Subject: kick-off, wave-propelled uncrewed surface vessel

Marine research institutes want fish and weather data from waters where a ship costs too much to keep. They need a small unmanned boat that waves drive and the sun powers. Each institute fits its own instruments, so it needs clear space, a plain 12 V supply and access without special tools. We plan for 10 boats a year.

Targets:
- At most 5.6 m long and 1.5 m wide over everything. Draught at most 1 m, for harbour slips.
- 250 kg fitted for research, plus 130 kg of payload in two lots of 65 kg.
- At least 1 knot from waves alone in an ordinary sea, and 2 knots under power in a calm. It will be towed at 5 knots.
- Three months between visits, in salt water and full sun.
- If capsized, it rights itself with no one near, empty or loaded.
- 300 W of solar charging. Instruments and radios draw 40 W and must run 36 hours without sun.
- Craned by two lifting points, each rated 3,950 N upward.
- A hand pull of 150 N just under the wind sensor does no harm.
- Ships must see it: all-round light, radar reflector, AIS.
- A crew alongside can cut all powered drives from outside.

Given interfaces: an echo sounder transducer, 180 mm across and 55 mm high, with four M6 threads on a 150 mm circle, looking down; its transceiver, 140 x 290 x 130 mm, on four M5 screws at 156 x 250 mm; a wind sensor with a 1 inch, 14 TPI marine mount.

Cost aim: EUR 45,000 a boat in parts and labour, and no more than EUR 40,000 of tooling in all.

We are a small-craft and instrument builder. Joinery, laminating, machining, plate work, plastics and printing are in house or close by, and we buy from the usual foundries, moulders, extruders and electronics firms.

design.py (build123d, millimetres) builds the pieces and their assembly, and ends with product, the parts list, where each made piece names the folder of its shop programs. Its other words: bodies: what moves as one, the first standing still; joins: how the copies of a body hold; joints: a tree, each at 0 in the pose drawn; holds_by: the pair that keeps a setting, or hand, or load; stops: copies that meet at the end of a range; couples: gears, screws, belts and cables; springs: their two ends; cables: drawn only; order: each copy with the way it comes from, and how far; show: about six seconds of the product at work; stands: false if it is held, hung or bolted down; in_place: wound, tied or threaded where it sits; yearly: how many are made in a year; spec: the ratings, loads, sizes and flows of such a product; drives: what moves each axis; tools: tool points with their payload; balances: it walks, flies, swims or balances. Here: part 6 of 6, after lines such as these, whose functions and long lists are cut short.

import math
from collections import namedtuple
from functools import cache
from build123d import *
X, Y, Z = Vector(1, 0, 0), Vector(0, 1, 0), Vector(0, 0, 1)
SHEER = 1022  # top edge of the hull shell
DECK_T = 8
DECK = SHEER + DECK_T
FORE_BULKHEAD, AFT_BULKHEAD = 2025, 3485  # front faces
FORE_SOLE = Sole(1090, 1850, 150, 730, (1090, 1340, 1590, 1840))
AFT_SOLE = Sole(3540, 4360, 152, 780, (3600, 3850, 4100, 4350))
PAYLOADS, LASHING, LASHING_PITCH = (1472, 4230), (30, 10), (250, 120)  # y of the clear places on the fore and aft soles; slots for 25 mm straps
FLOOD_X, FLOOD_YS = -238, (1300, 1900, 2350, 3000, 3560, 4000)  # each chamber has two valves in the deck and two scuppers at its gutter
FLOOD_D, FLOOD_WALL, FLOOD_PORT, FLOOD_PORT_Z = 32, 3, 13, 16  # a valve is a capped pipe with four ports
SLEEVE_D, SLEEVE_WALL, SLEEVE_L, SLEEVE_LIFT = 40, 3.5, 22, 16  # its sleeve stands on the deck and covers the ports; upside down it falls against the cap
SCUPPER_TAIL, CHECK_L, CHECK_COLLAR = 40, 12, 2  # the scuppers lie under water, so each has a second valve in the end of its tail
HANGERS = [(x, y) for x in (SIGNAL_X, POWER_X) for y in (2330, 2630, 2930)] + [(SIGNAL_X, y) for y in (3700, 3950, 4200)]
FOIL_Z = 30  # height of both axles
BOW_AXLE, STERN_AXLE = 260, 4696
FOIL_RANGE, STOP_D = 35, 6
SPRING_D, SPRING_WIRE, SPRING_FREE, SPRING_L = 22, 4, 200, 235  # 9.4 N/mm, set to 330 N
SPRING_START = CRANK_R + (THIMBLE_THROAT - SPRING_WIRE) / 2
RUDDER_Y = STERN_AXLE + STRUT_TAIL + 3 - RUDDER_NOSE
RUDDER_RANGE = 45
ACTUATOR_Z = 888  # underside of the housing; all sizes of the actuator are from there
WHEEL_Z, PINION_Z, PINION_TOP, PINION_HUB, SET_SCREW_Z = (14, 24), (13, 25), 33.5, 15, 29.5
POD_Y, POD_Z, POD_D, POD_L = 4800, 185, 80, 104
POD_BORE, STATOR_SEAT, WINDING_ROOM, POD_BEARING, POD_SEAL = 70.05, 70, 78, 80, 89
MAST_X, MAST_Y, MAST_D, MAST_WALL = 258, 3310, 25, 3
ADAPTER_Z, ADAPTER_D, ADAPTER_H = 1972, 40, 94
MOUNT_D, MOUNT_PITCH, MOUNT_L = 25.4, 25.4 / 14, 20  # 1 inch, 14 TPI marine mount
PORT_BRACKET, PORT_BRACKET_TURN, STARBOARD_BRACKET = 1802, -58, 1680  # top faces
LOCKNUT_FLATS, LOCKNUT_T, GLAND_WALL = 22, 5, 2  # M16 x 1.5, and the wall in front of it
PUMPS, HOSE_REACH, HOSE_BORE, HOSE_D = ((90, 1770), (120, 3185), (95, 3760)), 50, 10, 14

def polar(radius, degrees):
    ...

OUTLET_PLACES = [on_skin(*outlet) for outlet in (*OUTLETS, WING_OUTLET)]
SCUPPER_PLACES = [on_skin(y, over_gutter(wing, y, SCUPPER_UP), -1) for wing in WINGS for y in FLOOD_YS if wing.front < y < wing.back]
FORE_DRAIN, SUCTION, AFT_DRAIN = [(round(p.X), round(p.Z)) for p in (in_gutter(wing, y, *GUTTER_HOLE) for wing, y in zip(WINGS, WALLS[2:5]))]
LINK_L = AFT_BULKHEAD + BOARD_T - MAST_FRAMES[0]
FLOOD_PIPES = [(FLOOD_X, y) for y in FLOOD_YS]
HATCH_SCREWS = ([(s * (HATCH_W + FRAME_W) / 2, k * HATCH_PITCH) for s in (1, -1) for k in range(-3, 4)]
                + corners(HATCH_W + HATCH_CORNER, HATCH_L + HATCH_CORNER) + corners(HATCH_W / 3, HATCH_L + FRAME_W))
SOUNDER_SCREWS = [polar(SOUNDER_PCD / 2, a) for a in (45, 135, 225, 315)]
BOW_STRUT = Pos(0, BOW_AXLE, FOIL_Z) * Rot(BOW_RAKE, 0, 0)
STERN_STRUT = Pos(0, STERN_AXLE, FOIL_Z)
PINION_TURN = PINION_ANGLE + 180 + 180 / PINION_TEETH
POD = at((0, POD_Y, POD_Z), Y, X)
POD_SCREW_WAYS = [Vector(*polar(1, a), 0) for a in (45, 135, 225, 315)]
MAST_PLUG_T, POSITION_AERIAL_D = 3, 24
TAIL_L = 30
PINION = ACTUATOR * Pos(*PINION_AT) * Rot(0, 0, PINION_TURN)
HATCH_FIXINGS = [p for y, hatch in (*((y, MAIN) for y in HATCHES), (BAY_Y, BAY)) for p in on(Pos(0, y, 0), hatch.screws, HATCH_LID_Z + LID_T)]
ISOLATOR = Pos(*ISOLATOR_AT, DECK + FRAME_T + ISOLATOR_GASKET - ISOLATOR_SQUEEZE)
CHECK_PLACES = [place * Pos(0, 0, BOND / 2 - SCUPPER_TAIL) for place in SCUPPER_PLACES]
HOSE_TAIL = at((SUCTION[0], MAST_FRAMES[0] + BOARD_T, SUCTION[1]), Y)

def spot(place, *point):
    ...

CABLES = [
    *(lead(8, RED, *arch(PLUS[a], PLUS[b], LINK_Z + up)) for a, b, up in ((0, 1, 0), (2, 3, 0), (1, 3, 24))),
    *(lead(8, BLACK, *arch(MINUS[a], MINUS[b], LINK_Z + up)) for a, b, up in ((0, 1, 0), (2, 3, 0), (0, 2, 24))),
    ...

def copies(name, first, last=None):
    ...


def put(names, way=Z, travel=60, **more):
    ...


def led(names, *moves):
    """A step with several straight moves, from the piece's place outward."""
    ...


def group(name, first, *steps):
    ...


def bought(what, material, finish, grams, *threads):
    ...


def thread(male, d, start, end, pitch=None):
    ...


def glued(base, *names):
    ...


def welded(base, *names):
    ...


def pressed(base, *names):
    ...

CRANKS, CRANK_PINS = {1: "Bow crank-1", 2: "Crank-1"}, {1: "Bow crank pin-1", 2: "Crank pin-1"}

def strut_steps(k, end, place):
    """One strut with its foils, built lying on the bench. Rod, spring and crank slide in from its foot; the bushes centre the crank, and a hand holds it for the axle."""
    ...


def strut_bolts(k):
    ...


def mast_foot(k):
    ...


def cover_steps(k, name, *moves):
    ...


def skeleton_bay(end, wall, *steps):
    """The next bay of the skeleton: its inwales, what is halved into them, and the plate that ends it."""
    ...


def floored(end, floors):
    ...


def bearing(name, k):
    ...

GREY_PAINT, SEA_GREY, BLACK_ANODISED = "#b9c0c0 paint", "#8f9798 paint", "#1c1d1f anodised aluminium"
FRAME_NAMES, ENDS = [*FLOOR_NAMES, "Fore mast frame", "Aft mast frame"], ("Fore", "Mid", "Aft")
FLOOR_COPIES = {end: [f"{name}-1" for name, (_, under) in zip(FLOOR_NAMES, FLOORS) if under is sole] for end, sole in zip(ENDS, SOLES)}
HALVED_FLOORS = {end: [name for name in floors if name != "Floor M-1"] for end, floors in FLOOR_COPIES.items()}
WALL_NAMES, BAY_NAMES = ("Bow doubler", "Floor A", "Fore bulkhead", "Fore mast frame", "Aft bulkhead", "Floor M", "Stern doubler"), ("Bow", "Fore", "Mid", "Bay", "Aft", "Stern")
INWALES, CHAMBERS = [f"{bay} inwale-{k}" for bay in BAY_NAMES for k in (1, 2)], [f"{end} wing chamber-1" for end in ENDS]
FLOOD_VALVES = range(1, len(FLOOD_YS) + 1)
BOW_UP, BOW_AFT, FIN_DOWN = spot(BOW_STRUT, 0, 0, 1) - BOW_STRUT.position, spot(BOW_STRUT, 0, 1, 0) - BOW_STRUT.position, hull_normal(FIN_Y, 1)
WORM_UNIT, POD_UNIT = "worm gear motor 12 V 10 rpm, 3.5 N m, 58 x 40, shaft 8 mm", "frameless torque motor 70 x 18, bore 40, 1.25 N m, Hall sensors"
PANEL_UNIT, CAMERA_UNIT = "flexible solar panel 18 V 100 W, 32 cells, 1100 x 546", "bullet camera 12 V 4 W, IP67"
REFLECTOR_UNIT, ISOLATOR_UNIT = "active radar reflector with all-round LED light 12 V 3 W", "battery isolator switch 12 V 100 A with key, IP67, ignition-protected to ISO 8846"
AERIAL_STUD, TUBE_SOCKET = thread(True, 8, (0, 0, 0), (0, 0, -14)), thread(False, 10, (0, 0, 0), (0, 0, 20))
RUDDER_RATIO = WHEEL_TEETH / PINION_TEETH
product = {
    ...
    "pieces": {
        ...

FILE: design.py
        "Pod windings": bought(POD_UNIT, "copper, potted", "copper", 110),
        "Pod leads": bought(POD_UNIT, "copper wire in ptfe, glass-epoxy board", "green", 2.88),
        "Pod rotor": bought(POD_UNIT, "steel ring with neodymium magnets", "nickel", 112.5),
        "Anode": bought("zinc bar anode 110 x 24 x 16", "zinc", "zinc", 250),
        "Solar panel": bought(PANEL_UNIT, "polymer laminate", "white plastic", 1100),
        "Solar cells": bought(PANEL_UNIT, "silicon", "#141c3c plastic", 400),
        "Battery": bought("lead gel battery 12 V 70 Ah, 260 x 170 x 220", "lead and ABS", "dark grey plastic", 22500),
        "Charge controller": bought("MPPT solar charge controller 75 V in, 12 V 10 A out, gel profile", "plastic", "blue plastic", 500),
        "Radio set": bought("marine radio set 12 V 6 W: class B AIS transponder, UHF link, GNSS receiver, NMEA inputs and current-limited outputs", "aluminium", "dark grey paint", 1200),
        "Payload computer": bought("sealed fanless computer 12 V 6 W: logger with Ethernet, camera input and 2.4 GHz Wi-Fi", "aluminium", "dark grey paint", 550),
        "Bilge pump": bought("self-priming diaphragm bilge pump 12 V 18 W, 6 L/min, ignition-protected to ISO 8846", "plastic", "white plastic", 550),
        "Skin gasket": bought("flat sealing ring 16 x 27 x 1.5, EPDM", "rubber EPDM", "black rubber", 0.6),
        "Skin fitting": bought("skin fitting M16 x 1.5 for 10 mm hose", "PA6", "dark grey plastic", 8, thread(True, 16, (0, 0, 0), (0, 0, -16))),
        **{name: bought("gland locknut M16 x 1.5", "PA6", "dark grey plastic", 1.3, thread(False, 16, (0, 0, 0), (0, 0, LOCKNUT_T))) for name in ("Skin nut", "Gland nut")},
        **{name: {"bought": f"INSERT {size}"} for name, size in (("Board insert", "M3x6"), ("Lid insert", "M4x8"), ("Camera insert", "M8x10"))},
        **{name: bought("fuse block with 30 A fuse, ignition-protected to ISO 8846", "plastic", "black plastic", 90) for name in ("Main fuse", "Charge fuse")},
        "Isolator": bought(ISOLATOR_UNIT, "plastic", "black plastic", 130),
        "Isolator key": bought(ISOLATOR_UNIT, "plastic", "red plastic", 10),
        "Echo sounder": bought("scientific echo sounder transceiver 12 V 20 W, with Ethernet", "aluminium", "dark grey paint", 5400),
        "Transducer": bought("echo sounder transducer 180 x 55, 120 kHz", "polyurethane", "#d2481e plastic", 2400, *(thread(False, 6, (x, y, 0), (x, y, -14)) for x, y in SOUNDER_SCREWS)),
        "Pod driver": bought("potted brushless motor driver with Hall inputs, 12 V 25 A in, 24 V stage, 18 A peak phase current", "aluminium", BLACK_ANODISED, 350),
        "Satellite modem": bought("satellite short-burst data modem 5 V 1 W, 1.5 A in bursts", "aluminium", "aluminium", 30),
        "Wind sensor": bought("ultrasonic wind sensor 12 V 0.2 W, 1 inch 14 TPI mount", "plastic", "black plastic", 500, thread(False, MOUNT_D, (0, 0, 0), (0, 0, MOUNT_L + 1), MOUNT_PITCH)),
        "Long whip": bought("UHF whip aerial 142, M8 stud", "plastic", "black plastic", 25, AERIAL_STUD),
        "Short whip": bought("2.4 GHz whip aerial 108, M8 stud", "plastic", "black plastic", 18, AERIAL_STUD),
        "Stub aerial": bought("satellite helix aerial 46, M8 stud", "plastic", "black plastic", 20, AERIAL_STUD),
        "Position aerial": bought("active GNSS helix aerial 24 x 34, M8 stud, with side lead", "plastic", "black plastic", 25, thread(True, 8, (0, 0, 0), (0, 0, -10))),
        "Tube aerial": bought("collinear aerial in a 40 mm radome, 572 long", "glass fibre", "white plastic", 380, TUBE_SOCKET),
        "Radar reflector": bought(REFLECTOR_UNIT, "plastic", "white plastic", 450, TUBE_SOCKET),
        "Light base": bought(REFLECTOR_UNIT, "plastic", "black plastic", 70),
        "Light lens": bought(REFLECTOR_UNIT, "acrylic", "clear", 25),
        "Camera": bought(CAMERA_UNIT, "aluminium", "white paint", 420, thread(True, 8, (0, 0, 0), (0, 0, -8))),
        "Camera window": bought(CAMERA_UNIT, "glass", "black plastic", 20),
        "Hatch washer": bought("large washer ISO 7093 M6, stainless", "stainless steel", "stainless steel", 2.8),
        "Cleat washer": bought("thick washer DIN 7349 M6, stainless", "stainless steel", "stainless steel", 4.6),
        "Mast plug": bought("ribbed plug with M8 thread for 25 x 3 tube", "PA6", "black plastic", 6, thread(False, 8, (0, 0, MAST_PLUG_T), (0, 0, -20))),
    },
    "bodies": {
        "hull": ["Hull-1"],
        **{f"{end.lower()} foils": [f"{end} axle-1", CRANKS[k], CRANK_PINS[k], *copies("Inner foil", 2 * k - 1, 2 * k), *copies("Outer foil", 2 * k - 1, 2 * k), *copies("Foil screw", 4 * k - 3, 4 * k),
                                     *copies("Blade spacer", 4 * k - 3, 4 * k), *copies("Tenon pin", 2 * k - 1, 2 * k), f"Hook thimble-{k}"]
           for k, end in ((1, "Bow"), (2, "Stern"))},
        "rudder": ["Output shaft-1", "Wheel key-1", "Rudder wheel-1", "Rudder stop pin-1", "Wheel circlip-1", "Sensor magnet-1", *copies("Rudder bearing inner", 1, 2), "Coupling-1", *copies("Coupling pin", 1, 2),
                   "Rudder stock-1", "Rudder blade-1", "Rudder head-1", *copies("Rudder screw", 1, 3), *copies("Blade spacer", 9, 11)],
        "pinion": ["Rudder pinion-1", "Rudder motor shaft-1", "Pinion set screw-1", "Pinion bearing inner-1"],
        "propeller": ["Propeller shaft-1", "Pod rotor-1", *copies("Pod bearing inner", 1, 2), "Drive pin-1", "Propeller-1", "Spinner-1", "Spinner pin-1"],
        "isolator key": ["Isolator key-1"],
        **{f"flood sleeve {k}": [f"Flood sleeve-{k}"] for k in FLOOD_VALVES},
    },
    "joins": [
        # structural methacrylate
        *glued("Frame fillets-1", "Hull-1", *(f"{name}-1" for name in (*FRAME_NAMES, "Fore bulkhead", "Aft bulkhead", "Bow doubler", "Stern doubler"))),
        *glued("Chamber fillets-1", "Hull-1", *CHAMBERS, *(f"{name}-1" for name in WALL_NAMES[1:-1])),
        *glued("Inwale fillets-1", "Hull-1", *INWALES), *glued("Hull-1", "Bow transom-1", "Stern transom-1", "Fore deck-1", "Aft deck-1", "Stem block-1", *copies("Scupper", 1, len(FLOOD_YS))),
        *(join for bay, *walls in zip(BAY_NAMES, WALL_NAMES, WALL_NAMES[1:]) for wall in walls for join in glued(f"{wall}-1", *copies(f"{bay} inwale", 1, 2))),
        *(join for end in ENDS for join in glued(f"{end} sole-1", *FLOOR_COPIES[end])),
        *(join for end in ENDS for name in (f"{end} inwale-1", f"{end} wing chamber-1") for join in glued(name, *HALVED_FLOORS[end])),
        *glued("Aft mast frame-1", *copies("Bay inwale", 1, 2)), *glued("Link pipe-1", "Fore mast frame-1", "Aft mast frame-1", "Aft bulkhead-1"),
        *glued("Bow doubler-1", "Bow transom-1", *copies("Backing bar", 1, 2)), *glued("Stern doubler-1", "Stern transom-1", *copies("Backing bar", 3, 4)),
        *glued("Fore bulkhead-1", "Charger pad-1", *copies("Butt strap", 1, 2)), *glued("Aft bulkhead-1", "Radio pad-1", "Pump pad-1"),
        *glued("Fore deck-1", "Bow transom-1", "Bow doubler-1", "Floor A-1", *FLOOR_COPIES["Fore"], "Fore bulkhead-1", *INWALES[:4], CHAMBERS[0], "Butt strap-1", "Foredeck-1", "Hatch frame-1", *copies("Flood pipe", 1, 2)),
        *glued("Aft deck-1", "Stern transom-1", "Stern doubler-1", *FLOOR_COPIES["Mid"], *FLOOR_COPIES["Aft"], "Fore mast frame-1", "Aft mast frame-1", "Fore bulkhead-1", "Aft bulkhead-1", *INWALES[4:], *CHAMBERS[1:],
               "Butt strap-2", "Fore deck-1", *copies("Hatch frame", 2, 3), "Bay frame-1", "Isolator pad-1", *copies("Cable hanger", 1, len(HANGERS)), *copies("Flood pipe", 3, 6)),
        *([f"Flood cap-{k}", f"Flood pipe-{k}", "glue"] for k in FLOOD_VALVES), *glued("Foredeck-1", "Locker ledge-1"),
        *(join for k, end in enumerate(ENDS, 1) for join in glued(f"{end} cover-1", *copies("Cover rail", 2 * k - 1, 2 * k))),
        *(join for k in (1, 2) for join in glued(f"Long rail-{k}", "Mid cover-1", f"Cover rail-{k + 2}")),
        # elastic polyurethane, where unlike materials meet; the fin is clamped by the stem's nut, and the blocks and backings by their screws
        *glued("Sensor fin-1", "Hull-1", "Fin stem-1"), *glued("Fore deck-1", *copies("Cover block", 1, 4)), *glued("Aft deck-1", *copies("Cover block", 5, 12)), *glued("Foredeck-1", "Chafe plate-1"),
        *(join for name in ("Fore mast frame-1", "Aft mast frame-1", "Aft deck-1") for join in glued(name, *copies("Foot backing", 1, 2))),
        *(join for k, end in enumerate(ENDS, 1) for join in glued(f"{end} cover-1", f"Solar panel-{k}", f"Cover core-{k}")),
        *glued("Reflector tie-1", "Short mast-1", "Radar reflector-1"),
        # other glues
        *([f"Battery pad-{k}", f"Battery-{n}", "glue"] for k, n in enumerate((1, 2, 3, 4, 2, 4, 1, 2), 1)),
        *([f"Solar cells-{k}", f"Solar panel-{k}", "glue"] for k in (1, 2, 3)),
        *([f"Check valve-{k}", f"Scupper-{k}", "glue"] for k in FLOOD_VALVES),
        *glued("Stern cone port-1", "Stern cone starboard-1"), *([f"Outer foil-{k}", f"Inner foil-{k}", "glue"] for k in range(1, 5)), *glued("Rudder blade-1", "Rudder head-1"),
        *glued("Tall mast-1", "Sensor adapter-1"), *glued("Output shaft-1", "Sensor magnet-1"), *glued("Pod housing-1", "Pod stator-1"), *glued("Propeller shaft-1", "Pod rotor-1"),
        # TIG fillet welds
        *welded("Bow back plate-1", "Hoop lug-1", *copies("Bow cheek", 1, 2)), *welded("Hoop lug-1", "Bow hoop-1"), *welded("Stern hoop-1", *copies("Hoop gusset", 1, 2)),
        *(join for k, end in ((1, "Bow"), (2, "Stern")) for join in welded(f"{end} spring rod-1", f"Tension nut-{k}", f"Rod guide-{k}") + welded(f"{end} strut-1", *copies("Bush stub", 2 * k - 1, 2 * k))),
        *welded("Stern back plate-1", *copies("Stern cheek", 1, 2), "Actuator shelf-1", "Stern hoop-1"), *welded("Actuator shelf-1", *copies("Stern cheek", 1, 2)),
        *(join for k in (1, 2) for join in welded(f"Foot socket-{k}", f"Foot plate-{k}", f"Foot gusset-{k}", f"Foot arm-{k}") + welded(f"Foot gusset-{k}", f"Foot plate-{k}", f"Foot arm-{k}")),
        *pressed("Bow strut-1", *copies("Stop pin", 1, 2), *copies("Tang pin", 1, 3)), *pressed("Stern strut-1", *copies("Stop pin", 3, 4), *copies("Tang pin", 4, 9)),
        *(join for k in range(1, 5) for join in pressed(f"Bush stub-{k}", f"Foil bush-{k}") + pressed(f"Inner foil-{k}", f"Tenon pin-{k}")),
        *(join for k in (1, 2) for join in pressed(CRANKS[k], CRANK_PINS[k], f"Hook thimble-{k}")), *pressed("Coupling-1", *copies("Coupling pin", 1, 2)),
        *pressed("Bearing cartridge-1", *copies("Rudder seal", 1, 2), *copies("Rudder bearing outer", 1, 2)), *pressed("Output shaft-1", *copies("Rudder bearing inner", 1, 2)), *pressed("Rudder wheel-1", "Rudder stop pin-1"),
        *pressed("Actuator case-1", "Pinion bearing outer-1", "Plate dowel-1"), *pressed("Pod housing-1", *copies("Pod seal", 1, 2), "Pod bearing outer-2"), *pressed("Pod cap-1", "Pod bearing outer-1"),
        *pressed("Propeller shaft-1", "Drive pin-1", "Spinner pin-1"), *pressed("Short mast-1", "Mast plug-1"),
        # the knurled inserts are melted in
        *([f"Hatch insert-{k + 1}", [*copies("Hatch frame", 1, 3), "Bay frame-1"][k // len(HATCH_SCREWS)], "press"] for k in range(len(HATCH_FIXINGS))),
        *pressed("Control box-1", *copies("Board insert", 1, 6), *copies("Lid insert", 1, 8)), *pressed("Power box-1", *copies("Board insert", 7, 12), *copies("Lid insert", 9, 16)), *pressed("Camera bracket-1", "Camera insert-1"),
        ["Port bracket-1", "Tall mast-1", "clamp"], ["Starboard bracket-1", "Short mast-1", "clamp"], ["Camera bracket-1", "Short mast-1", "clamp"], ["Wheel circlip-1", "Output shaft-1", "snap"],
    ],
    "joints": [
        *({"name": f"{end} foils", "type": "hinge", "on": "hull", "moves": f"{end} foils", "at": [0, y, FOIL_Z], "axis": [1, 0, 0], "range": [-FOIL_RANGE, FOIL_RANGE]}
          for end, y in (("bow", BOW_AXLE), ("stern", STERN_AXLE))),
        {"name": "rudder", "type": "hinge", "on": "hull", "moves": "rudder", "at": [0, RUDDER_Y, ACTUATOR_Z], "axis": [0, 0, 1], "range": [-RUDDER_RANGE, RUDDER_RANGE]},
        {"name": "pinion", "type": "hinge", "on": "hull", "moves": "pinion", "at": list(spot(PINION, 0, 0, PINION_Z[0])), "axis": [0, 0, 1]},
        {"name": "propeller", "type": "hinge", "on": "hull", "moves": "propeller", "at": [0, POD_Y + POD_BEARING, POD_Z], "axis": [0, 1, 0]},
        {"name": "isolator", "type": "hinge", "on": "hull", "moves": "isolator key", "at": list(spot(ISOLATOR, 0, 0, 10)), "axis": [0, 0, 1], "range": [0, 90], "holds_by": ["Isolator key-1", "Isolator-1"]},
        *({"name": f"flood valve {k}", "type": "slide", "on": "hull", "moves": f"flood sleeve {k}", "at": [*pipe, DECK], "axis": [0, 0, 1], "range": [0, SLEEVE_LIFT], "holds_by": "load"}
          for k, pipe in enumerate(FLOOD_PIPES, 1)),
    ],
    "stops": [*({"joint": f"{end} foils", "at": s * FOIL_RANGE, "between": [CRANKS[k], f"Stop pin-{2 * k - (s > 0)}"]} for k, end in ((1, "bow"), (2, "stern")) for s in (1, -1)),
              *({"joint": f"flood valve {k}", "at": lift, "between": [f"Flood sleeve-{k}", stop]}
                for k in FLOOD_VALVES for lift, stop in ((0, "Fore deck-1" if k <= 2 else "Aft deck-1"), (SLEEVE_LIFT, f"Flood cap-{k}")))],
    "couples": [{"follows": "pinion", "drive": "rudder", "ratio": -RUDDER_RATIO, "between": ["Rudder pinion-1", "Rudder wheel-1"]}],
    # The upper end of each spring hangs on its rod and tension screw, which its pull keeps seated on the strut's cap.
    "springs": [{"copy": f"Foil spring-{k}", "from": ["hull", list(spot(place, 0, 0, SPRING_START + SPRING_L))], "to": [f"{end} foils", list(spot(place, 0, 0, SPRING_START))]}
                for k, end, place in ((1, "bow", BOW_STRUT), (2, "stern", STERN_STRUT))],
    "drives": [
        {"joint": "rudder", "by": ["Rudder gearbox-1", "Rudder motor shaft-1"], "rated": 19, "peak": 38, "speed": 10},
        {"joint": "propeller", "by": ["Pod stator-1", "Pod rotor-1"], "rated": 1.25, "peak": 2.5, "speed": 5200},
    ],
    "tools": [{"on": f"{end} sole-1", "at": [0, y, sole.top], "payload_kg": 65} for end, sole, y in zip(("Fore", "Aft"), (FORE_SOLE, AFT_SOLE), PAYLOADS)],
    "balances": True,
    # It floats, drawing 170 with a metacentric height of 150, and rests on a cradle ashore
    # Upright, the sleeves keep green water out of the wing chambers (120 litres). Upside down they fall open, the chambers fill and vent by their scuppers, and the starboard side sinks.
    # The scuppers must lie at the gutters, under the waterline, or air would stay in the upturned chambers. Two valves in series shut each: with a flap held open, the mushroom behind it keeps the sea out.
    # The least righting arm is 16 empty, and 17 with the full payload stowed with its centre 100 over the soles. That centre's limit is half the height of each place (145 fore, 120 aft), which leaves 9.
    # Righted, it lists 20 degrees empty and 29 loaded until the wing pump has emptied the chambers, in 20 minutes.
    "stands": False,
    # Rails: 12 V 280 Ah from four gel batteries, through the 30 A main fuse and the deck isolator, which cuts every drive, to the power board.
    #        18 V 5.6 A from each panel, by a deck socket, to its charge controller; 12 V 24 A from these through the 30 A charge fuse to the batteries, ahead of the isolator.
    #        The controllers hold the gel batteries under their gassing voltage, and never equalise.
    #        5 V 2 A and 3.3 V 0.1 A on the autopilot board.
    # Rudder motor, 2.4 A at its limit: H-bridge on the power board; its angle sensor, 5 V: the power board's controller; both by the rudder cable and its plug on the stern transom.
    # Pod motor, 13 A: pod driver, fused on the power board and stopped when the autopilot's heartbeat fails; phases and Hall leads run from a plug on the transom down the stern strut's slot.
    #        A bonding lead joins a screw of the pod's cap to a screw of the stern anode.
    # Three bilge pumps and the wing chambers' pump, 1.5 A each, and echo sounder, 1.7 A: fused switches on the power board, a cable each; a pump runs at intervals, until its current shows that it draws air.
    #        If the wing pump draws none in 30 minutes, it stops, reports a leak ashore and tries again in 6 hours: 36 Wh a day at most.
    #        The transducer has its own cable to the echo sounder.
    # Autopilot and modem, 0.8 A in bursts: the link cable, on a 2 A fuse that feeds nothing else; its commands run at RS-232 levels, with a crystal at each end.
    # Radio set, with wind sensor, reflector and light on its current-limited outputs and the GNSS, AIS and UHF aerials, 0.8 A in all: its own fuse, switch and cable from the power board.
    #        The radio cable to the autopilot carries signals only.
    # Payload computer with the camera and the two 2.4 GHz whips, 0.8 A: its own fuse, switch and cable, so that it can be shed in dull weather.
    #        It has time and position from the radio set, and commands and logs the echo sounder by Ethernet.
    # Two payload sockets, 12 V 2 A each: from the isolator's switched side, by a fuse in each plus lead beside the isolator; their minus leads run to the batteries.
    # Satellite modem, 5 V, 1.5 A in bursts: plug on the autopilot board; its own 5 mm low-loss coaxial lead runs to the stub aerial, 3.6 m and 2 dB in all.
    # A cable of several cores is drawn as one, and its lugs, ferrules and in-line fuses are left out
    "cables": CABLES,
    # Screws in metal that have no lock nut go in with thread locker; the strut nuts are drawn to 15 N m, which the hollow section bears.
    # Aluminium that lies on stainless steel (struts, actuator) is bedded on jointing compound; the anodes' seats are left bare.
    "order": [
        {"put": ["Hull-1"]},
        # the skeleton is glued up from the bow, upside down on a flat table
        group("skeleton", "Bow doubler-1", *skeleton_bay("Bow", "Floor A"), *skeleton_bay("Fore", "Fore bulkhead", *floored("Fore", HALVED_FLOORS["Fore"])),
              put("Charger pad-1", Y, 20), put(copies("Butt strap", 1, 2), Z, 30), *skeleton_bay("Mid", "Fore mast frame", *floored("Mid", HALVED_FLOORS["Mid"])),
              put("Gland seal-31", Y, 10), put("Hose tail-1", Y, 20),
              *skeleton_bay("Bay", "Aft bulkhead", put("Aft mast frame-1", -Z, 20), put(copies("Foot backing", 1, 2), Z, 30)), put("Link pipe-1", Y, LINK_L + 10), put(["Radio pad-1", "Pump pad-1"], -Y, 20),
              *skeleton_bay("Aft", "Floor M", put(HALVED_FLOORS["Aft"], -Z, 20)), put("Aft sole-1", Z, 300), *skeleton_bay("Stern", "Stern doubler")),
        put("@skeleton", Z, 420), {"put": ["Frame fillets-1"], "in_place": "poured"}, {"put": ["Inwale fillets-1"], "in_place": "poured"},
        put(CHAMBERS, Z, 360), {"put": ["Chamber fillets-1"], "in_place": "poured"},
        put("Stem block-1", -FIN_DOWN, 400), put("Bow transom-1", -Y), put("Stern transom-1", Y), put(copies("Backing bar", 1, 4), Z, 270),
        *(step for k, out in enumerate((place.z_axis.direction for place in OUTLET_PLACES), 1) for step in (put(f"Skin gasket-{k}", out, 10), put(f"Skin fitting-{k}", out, 40), put(f"Skin nut-{k}", -out, 35))),
        *(step for k, out in enumerate((place.z_axis.direction for place in SCUPPER_PLACES), 1)
          for step in (group(f"scupper {k}", f"Scupper-{k}", put([f"Check valve-{k}", f"Check disc-{k}"], -out, CHECK_L + 5)), put(f"@scupper {k}", out, SCUPPER_TAIL + 15))),
        group("sensor fin", "Sensor fin-1", put("Fin stem-1", FIN_DOWN, 130), put("Transducer-1", FIN_DOWN, 20), put(copies("Transducer screw", 1, 4), -FIN_DOWN, 20)), put("@sensor fin", FIN_DOWN, 80),
        put("Stem nut-1", -FIN_DOWN, 30), put("Gland seal-12", -FIN_DOWN, 10), put("Wall gland-12", -FIN_DOWN, 15),
        put(copies("Gland seal", 1, 11) + copies("Gland seal", 13, 14), Y, 15), led(copies("Wall gland", 1, 11), Y * 40, Z * 220), put(copies("Stern socket", 1, 2), Y, 15),
        *(step for k, way in ((1, -Y), (2, Y)) for step in (put(f"Gland seal-{k + 31}", way, 15), led(f"Payload socket-{k}", way * 45, Z * 220))),
        put(copies("Charge controller", 1, 3), Y, 70),
        led(copies("Unit screw", 1, 12), Y * 70, Z * 330), put("Radio set-1", Z, 250), led(copies("Unit screw", 13, 16), Y * -80, Z * 260),
        put([*copies("Bilge pump", 1, 4), "Payload computer-1"], Z, 360), put(copies("Unit screw", 17, 32), Z, 15), led(copies("Unit screw", 49, 52), Y * -80, Z * 320),
        group("fore deck", "Fore deck-1", put(copies("Cover block", 1, 4)), put(copies("Block screw", 1, 8), -Z, 25)), put("@fore deck"),
        group("aft deck", "Aft deck-1", put(copies("Cover block", 5, 12)), put(copies("Block screw", 9, 24), -Z, 25), put(copies("Cable hanger", 1, len(HANGERS)), -Z, 20)), put("@aft deck", Z, 100),
        put([*copies("Hatch frame", 1, 3), "Bay frame-1", *copies("Flood pipe", 1, 6), *copies("Socket seal", 1, 14), *copies("Gas vent seal", 1, 2), "Isolator pad-1"]),
        put(copies("Hatch insert", 1, len(HATCH_FIXINGS)), Z, 15), put(copies("Flood sleeve", 1, 6)), put(copies("Flood cap", 1, 6), Z, 10),
        put(copies("Deck socket", 1, 4) + copies("Signal socket", 1, 2) + copies("Aerial socket", 1, 6) + copies("Breather", 1, 2) + copies("Gas vent", 1, 2), Z, 15),
        put(copies("Angled plug", 1, 4) + copies("Straight plug", 1, 2) + copies("Aerial plug", 1, 6), Z, 15),
        put("Isolator gasket-1"), put(["Isolator-1", "Isolator key-1"]), put(copies("Isolator screw", 1, 2), Z, 15),
        group("foredeck", "Foredeck-1", put("Locker ledge-1", -Z), put("Chafe plate-1"), put("Locker lid-1"), put(copies("Locker screw", 1, 2), Z, 15)), put("@foredeck"),

        group("bow fixture", "Bow back plate-1", put("Hoop lug-1", -Y), put("Bow hoop-1"), put(copies("Bow cheek", 1, 2), -Y)), put("@bow fixture", -Y, 100),
        put(copies("Fixture washer", 1, 6), -Y, 10), put(copies("Fixture bolt", 1, 6), -Y, 45),
        group("stern fixture", "Stern back plate-1", put(copies("Stern cheek", 1, 2), Y), put("Actuator shelf-1"), put("Stern hoop-1", Y), put(copies("Hoop gusset", 1, 2), Y)), put("@stern fixture", Y),
        put(copies("Fixture washer", 7, 12), Y, 10), put(copies("Fixture bolt", 7, 12), Y, 45),
        group("bow strut", "Bow strut-1", *strut_steps(1, "Bow", BOW_STRUT), put("Bow blade-1", BOW_AFT, 30), put(copies("Tang pin", 1, 3), X, 25)), put("@bow strut", -BOW_UP, 200), *strut_bolts(1),
        group("stern strut", "Stern strut-1", *strut_steps(2, "Stern", STERN_STRUT), put(copies("Tang pin", 8, 9), X, 25)), put("@stern strut", -Z, 120), *strut_bolts(2),

        group("output shaft", "Output shaft-1", put(bearing("Rudder", 1), -Z, 70), put(bearing("Rudder", 2), Z, 40), put("Sensor magnet-1", Z, 10)),
        group("cartridge", "Bearing cartridge-1", put("Rudder seal-1"), put("Rudder seal-2"), put("Cartridge O-ring-1", Z, 10), put("@output shaft", Z, 90)),
        group("rudder motor", "Motor plate-1", put(["Rudder gearbox-1", "Rudder motor-1", "Rudder motor tags-1", "Rudder motor shaft-1"], Z, 20), put(copies("Motor screw", 1, 4), -Z, 15), put("Rudder pinion-1", -Z, 20),
              put("Pinion set screw-1", Vector(*polar(1, PINION_TURN)), 8), put("Angle sensor-1", Z, 10), put(copies("Sensor screw", 1, 2), Z, 10)),
        group("actuator", "Actuator case-1", put("Plate dowel-1", Z, 15), put(bearing("Pinion", 1), Z, 30), put("@cartridge", -Z, 40), put(copies("Cartridge screw", 1, 4), -Z, 15),
              led("Wheel key-1", X * 3.5, Z * 30), group("wheel", "Rudder wheel-1", put("Rudder stop pin-1", -Z, 20)), put("@wheel", Z, 30), put("Wheel circlip-1", Z, 15),
              put("@rudder motor", Z, 35), put(copies("Motor plate screw", 1, 4), Z, 15), put("Actuator gasket-1"),
              group("actuator cap", "Actuator cap-1", put("Gland seal-30", -X, 10), put("Actuator gland-1", -X, 15)), put("@actuator cap"), put(copies("Actuator cap screw", 1, 8)), put("Coupling-1", -Z, 35), put("Coupling pin-1", X, 35)),
        put("@actuator", Z, 120), put(copies("Actuator foot screw", 1, 4), -Z, 20),
        group("rudder", "Rudder blade-1", put("Rudder head-1", Z, 30), put("Rudder stock-1", Z, 460), put(copies("Blade spacer", 9, 11), -Y, 60), put(copies("Rudder screw", 1, 3), -Y, 90)),
        put("@rudder", -Z, 40), put("Coupling pin-2", X, 35), led("Gudgeon-1", Z * -80, Y * 40), put(copies("Tang pin", 4, 5), X, 25),

        group("pod rotor", "Propeller shaft-1", put("Pod rotor-1", Y, 120)),
        group("pod cap", "Pod cap-1", put(bearing("Pod", 1), Y, 15), put("Pod O-ring-1", Y, 15)),
        group("pod", "Pod housing-1", put("Pod seal-1", -Y, 105), put("Pod seal-2", -Y, 100), put(bearing("Pod", 2), -Y, 100), put(["Pod stator-1", "Pod windings-1", "Pod leads-1"], -Y, 80),
              put("@pod rotor", -Y, 180), put("@pod cap", -Y, 30),
              *(put(f"Pod screw-{k}", spot(POD, *way) - POD.position, 15) for k, way in enumerate(POD_SCREW_WAYS, 1)), put("Socket seal-15", Z, 10), put("Pod gland-1", Z, 15), put("Pod nose-1", -Y, 20),
              put(copies("Pod nose washer", 1, 2), -Y, 30), put(copies("Pod nose screw", 1, 2), -Y, 45), put("Drive pin-1", Z, 30), put("Propeller-1", Y, 70), put("Spinner-1", Y, 30), put("Spinner pin-1", Z, 40)),
        put("@pod", Y, 40), put(copies("Tang pin", 6, 7), X, 25), put(copies("Stern plug", 1, 2), Y, 20),

        # each battery is lowered clear of the pads and then slid against them; the cleats press the bank together
        put("Battery-2", Z, 400), put("Battery pad-5", X, 20), put("Battery pad-8", Y, 20), led("Battery-4", Y * 10, Z * 400), put("Battery pad-6", X, 20),
        led("Battery-1", X * 8, Z * 60, X * -10, Z * 340), put("Battery pad-7", Y, 20), led("Battery-3", X * 8 + Y * 10, Z * 60, X * -10, Z * 340),
        led(copies("Battery cleat", 1, 4), Z * 270, Y * 60, Z * 130), put(copies("Cleat washer", 1, 8), Z, 10), put(copies("Cleat screw", 1, 8), Z, 30),
        *(led(copies(name, first, last), Y * reach, Z * 250, X * -120, Z * 150) for name, first, last, reach in (("Battery cleat", 5, 6, 5), ("Cleat washer", 9, 12, 5), ("Cleat screw", 9, 12, 30))),
        put(copies("Battery pad", 1, 4), Z, 150), put(copies("Battery band", 1, 2), Z, 400), put(copies("Band screw", 1, 8), Z, 20),
        put(["Main fuse-1", "Charge fuse-1", "Echo sounder-1", "Pod driver-1"], Z, 400), put(copies("Unit screw", 33, 48), Z, 15),
        group("control box", "Control box-1", put(copies("Board insert", 1, 6) + copies("Lid insert", 1, 8), Z, 80), led(copies("Gland nut", 1, 3), Y * -10, Z * 50),
              put(copies("Gland seal", 15, 17), Y, 10), put(copies("Box gland", 1, 3), Y, 15),
              put(["Autopilot board-1", "Satellite modem-1"], Z, 80), put(copies("Board screw", 1, 6), Z, 80),
              put("Box gasket-1"), put("Box lid-1"), put(copies("Box lid screw", 1, 8), Z, 20)),
        group("power box", "Power box-1", put(copies("Board insert", 7, 12) + copies("Lid insert", 9, 16), Z, 80), led(copies("Gland nut", 4, 9), Y * 10, Z * 50), led(copies("Gland nut", 10, 15), Y * -10, Z * 50),
              put(copies("Gland seal", 18, 23), -Y, 10), put(copies("Box gland", 4, 9), -Y, 15), put(copies("Gland seal", 24, 29), Y, 10), put(copies("Box gland", 10, 15), Y, 15),
              put("Power board-1", Z, 80), put(copies("Board screw", 7, 12), Z, 80),
              put("Box gasket-2"), put("Box lid-2"), put(copies("Box lid screw", 9, 16), Z, 20)),
        put("@control box", Z, 400), put("@power box", Z, 400), put(copies("Box foot screw", 1, 8), Z, 20),
        put([*copies("Hatch gasket", 1, 3), "Bay gasket-1"]), put([*copies("Hatch lid", 1, 3), "Bay lid-1"]), *(put(copies(name, 1, len(HATCH_FIXINGS)), Z, 25) for name in ("Hatch spacer", "Hatch washer", "Hatch screw")),

        *mast_foot(1), *mast_foot(2),
        put(["Radar reflector-1", "Light base-1", "Light lens-1", "Tube aerial-1"]), put(copies("Tube bolt", 1, 2), -Z, 30),
        put(["Tall mast-1", "Short mast-1"], Z, 170), put(copies("Mast bolt", 1, 2), X, 45), put(copies("Mast nut", 1, 2), -X, 15),
        group("camera", "Camera bracket-1", put("Camera insert-1", -Y, 15), put(["Camera-1", "Camera window-1"], -Y, 15)), put("@camera", Z, 210), put(["Port bracket-1", "Starboard bracket-1"], Z, 250),
        put("Clamp nut-1", -Vector(*polar(1, PORT_BRACKET_TURN)), 20), put(copies("Clamp nut", 2, 3), -X, 20), put("Clamp screw-1", Vector(*polar(1, PORT_BRACKET_TURN)), 25), put(copies("Clamp screw", 2, 3), X, 25),
        put(["Long whip-1", *copies("Short whip", 1, 2), "Stub aerial-1", "Mast plug-1"], Z, 20), put(copies("Aerial nut", 1, 4), -Z, 20), put("Reflector tie-1", Z, 270), put("Position aerial-1", Z, 20),
        group("wind sensor", "Sensor adapter-1", put("Wind sensor-1", Z, 25)), put("@wind sensor"), put("Adapter screw-1", X, 15),
        *cover_steps(1, "Fore cover", Z * 70), *cover_steps(2, "Mid cover", Z * 70, Y * -400, Z * 100), *cover_steps(3, "Aft cover", Z * 22, Y * 18, Z * 130, Y * 400),
        group("bow cone", "Bow cone-1", put("Fender-1", -Y, 40), put("Fender bolt-1", X), put("Fender nut-1", -X, 30)), put("@bow cone", -Y, 300), put(copies("Cone washer", 1, 4), -Y, 100), put(copies("Cone screw", 1, 4), -Y, 100),
        group("stern cone", "Stern cone port-1", put("Stern cone starboard-1", -X)), put("@stern cone", Y, 420), put(copies("Cone washer", 5, 8), Y, 100), put(copies("Cone screw", 5, 8), Y, 100),
    ],
    "show": [
        {"move": {"bow foils": 30, "stern foils": -30, "rudder": 20}, "seconds": 1},
        {"move": {"bow foils": -30, "stern foils": 30, "rudder": 45}, "seconds": 1.2},
        {"move": {"bow foils": 30, "stern foils": -30, "rudder": 0}, "seconds": 1.2},
        {"move": {"bow foils": -30, "stern foils": 30, "rudder": -45, "propeller": 360}, "seconds": 1.2},
        {"move": {"bow foils": 0, "stern foils": 0, "rudder": 0, "propeller": 1800}, "seconds": 1.6},
    ],
    "spec": {
        "size": [5014, 1300, None], "grams": 250000, "volts": 12, "watts": 300,  # the mass as fitted for research
        # it is craned by its two hoops, with its payload and a twofold snatch; waves press on each foil, and 44% of that on its outer length; a hand pulls at the masthead
        "loads": [*({"on": f"{end} hoop-1", "newtons": 3950, "way": [0, 0, 1]} for end in ("Bow", "Stern")), *({"on": f"Inner foil-{k}", "newtons": 250, "way": [0, 0, 1]} for k in (1, 3)),
                  *({"on": f"Outer foil-{k}", "newtons": 110, "way": [0, 0, 1]} for k in (2, 4)),
                  {"on": "Tall mast-1", "newtons": 150, "way": [1, 0, 0], "at": [MAST_X, MAST_Y, ADAPTER_Z]}, {"joint": "rudder", "newton_metres": 19}],
        # capsized, the sea runs through each wing chamber from a valve's pipe to a scupper's check valve; righted, the end chambers drain to the pump's hose
        "flows": [*({"of": "sea water", "bar": 0.05, "in": [FLOOD_X, FLOOD_YS[k], SHEER + DECK_T / 2], "out": list(spot(CHECK_PLACES[k], 0, 0, 0)),
                     "open": {f"flood valve {k + 1}": SLEEVE_LIFT}, "bore": FLOOD_PORT - 1} for k in (0, 2, 4)),
                  *({"of": "sea water", "bar": 0.05, "in": [x, y, z], "out": list(spot(HOSE_TAIL, 0, 0, TAIL_L - 5)), "bore": HOSE_BORE - 4}
                    for (x, z), y in ((FORE_DRAIN, FORE_BULKHEAD - 20), (AFT_DRAIN, AFT_BULKHEAD + 30)))],
    },
}
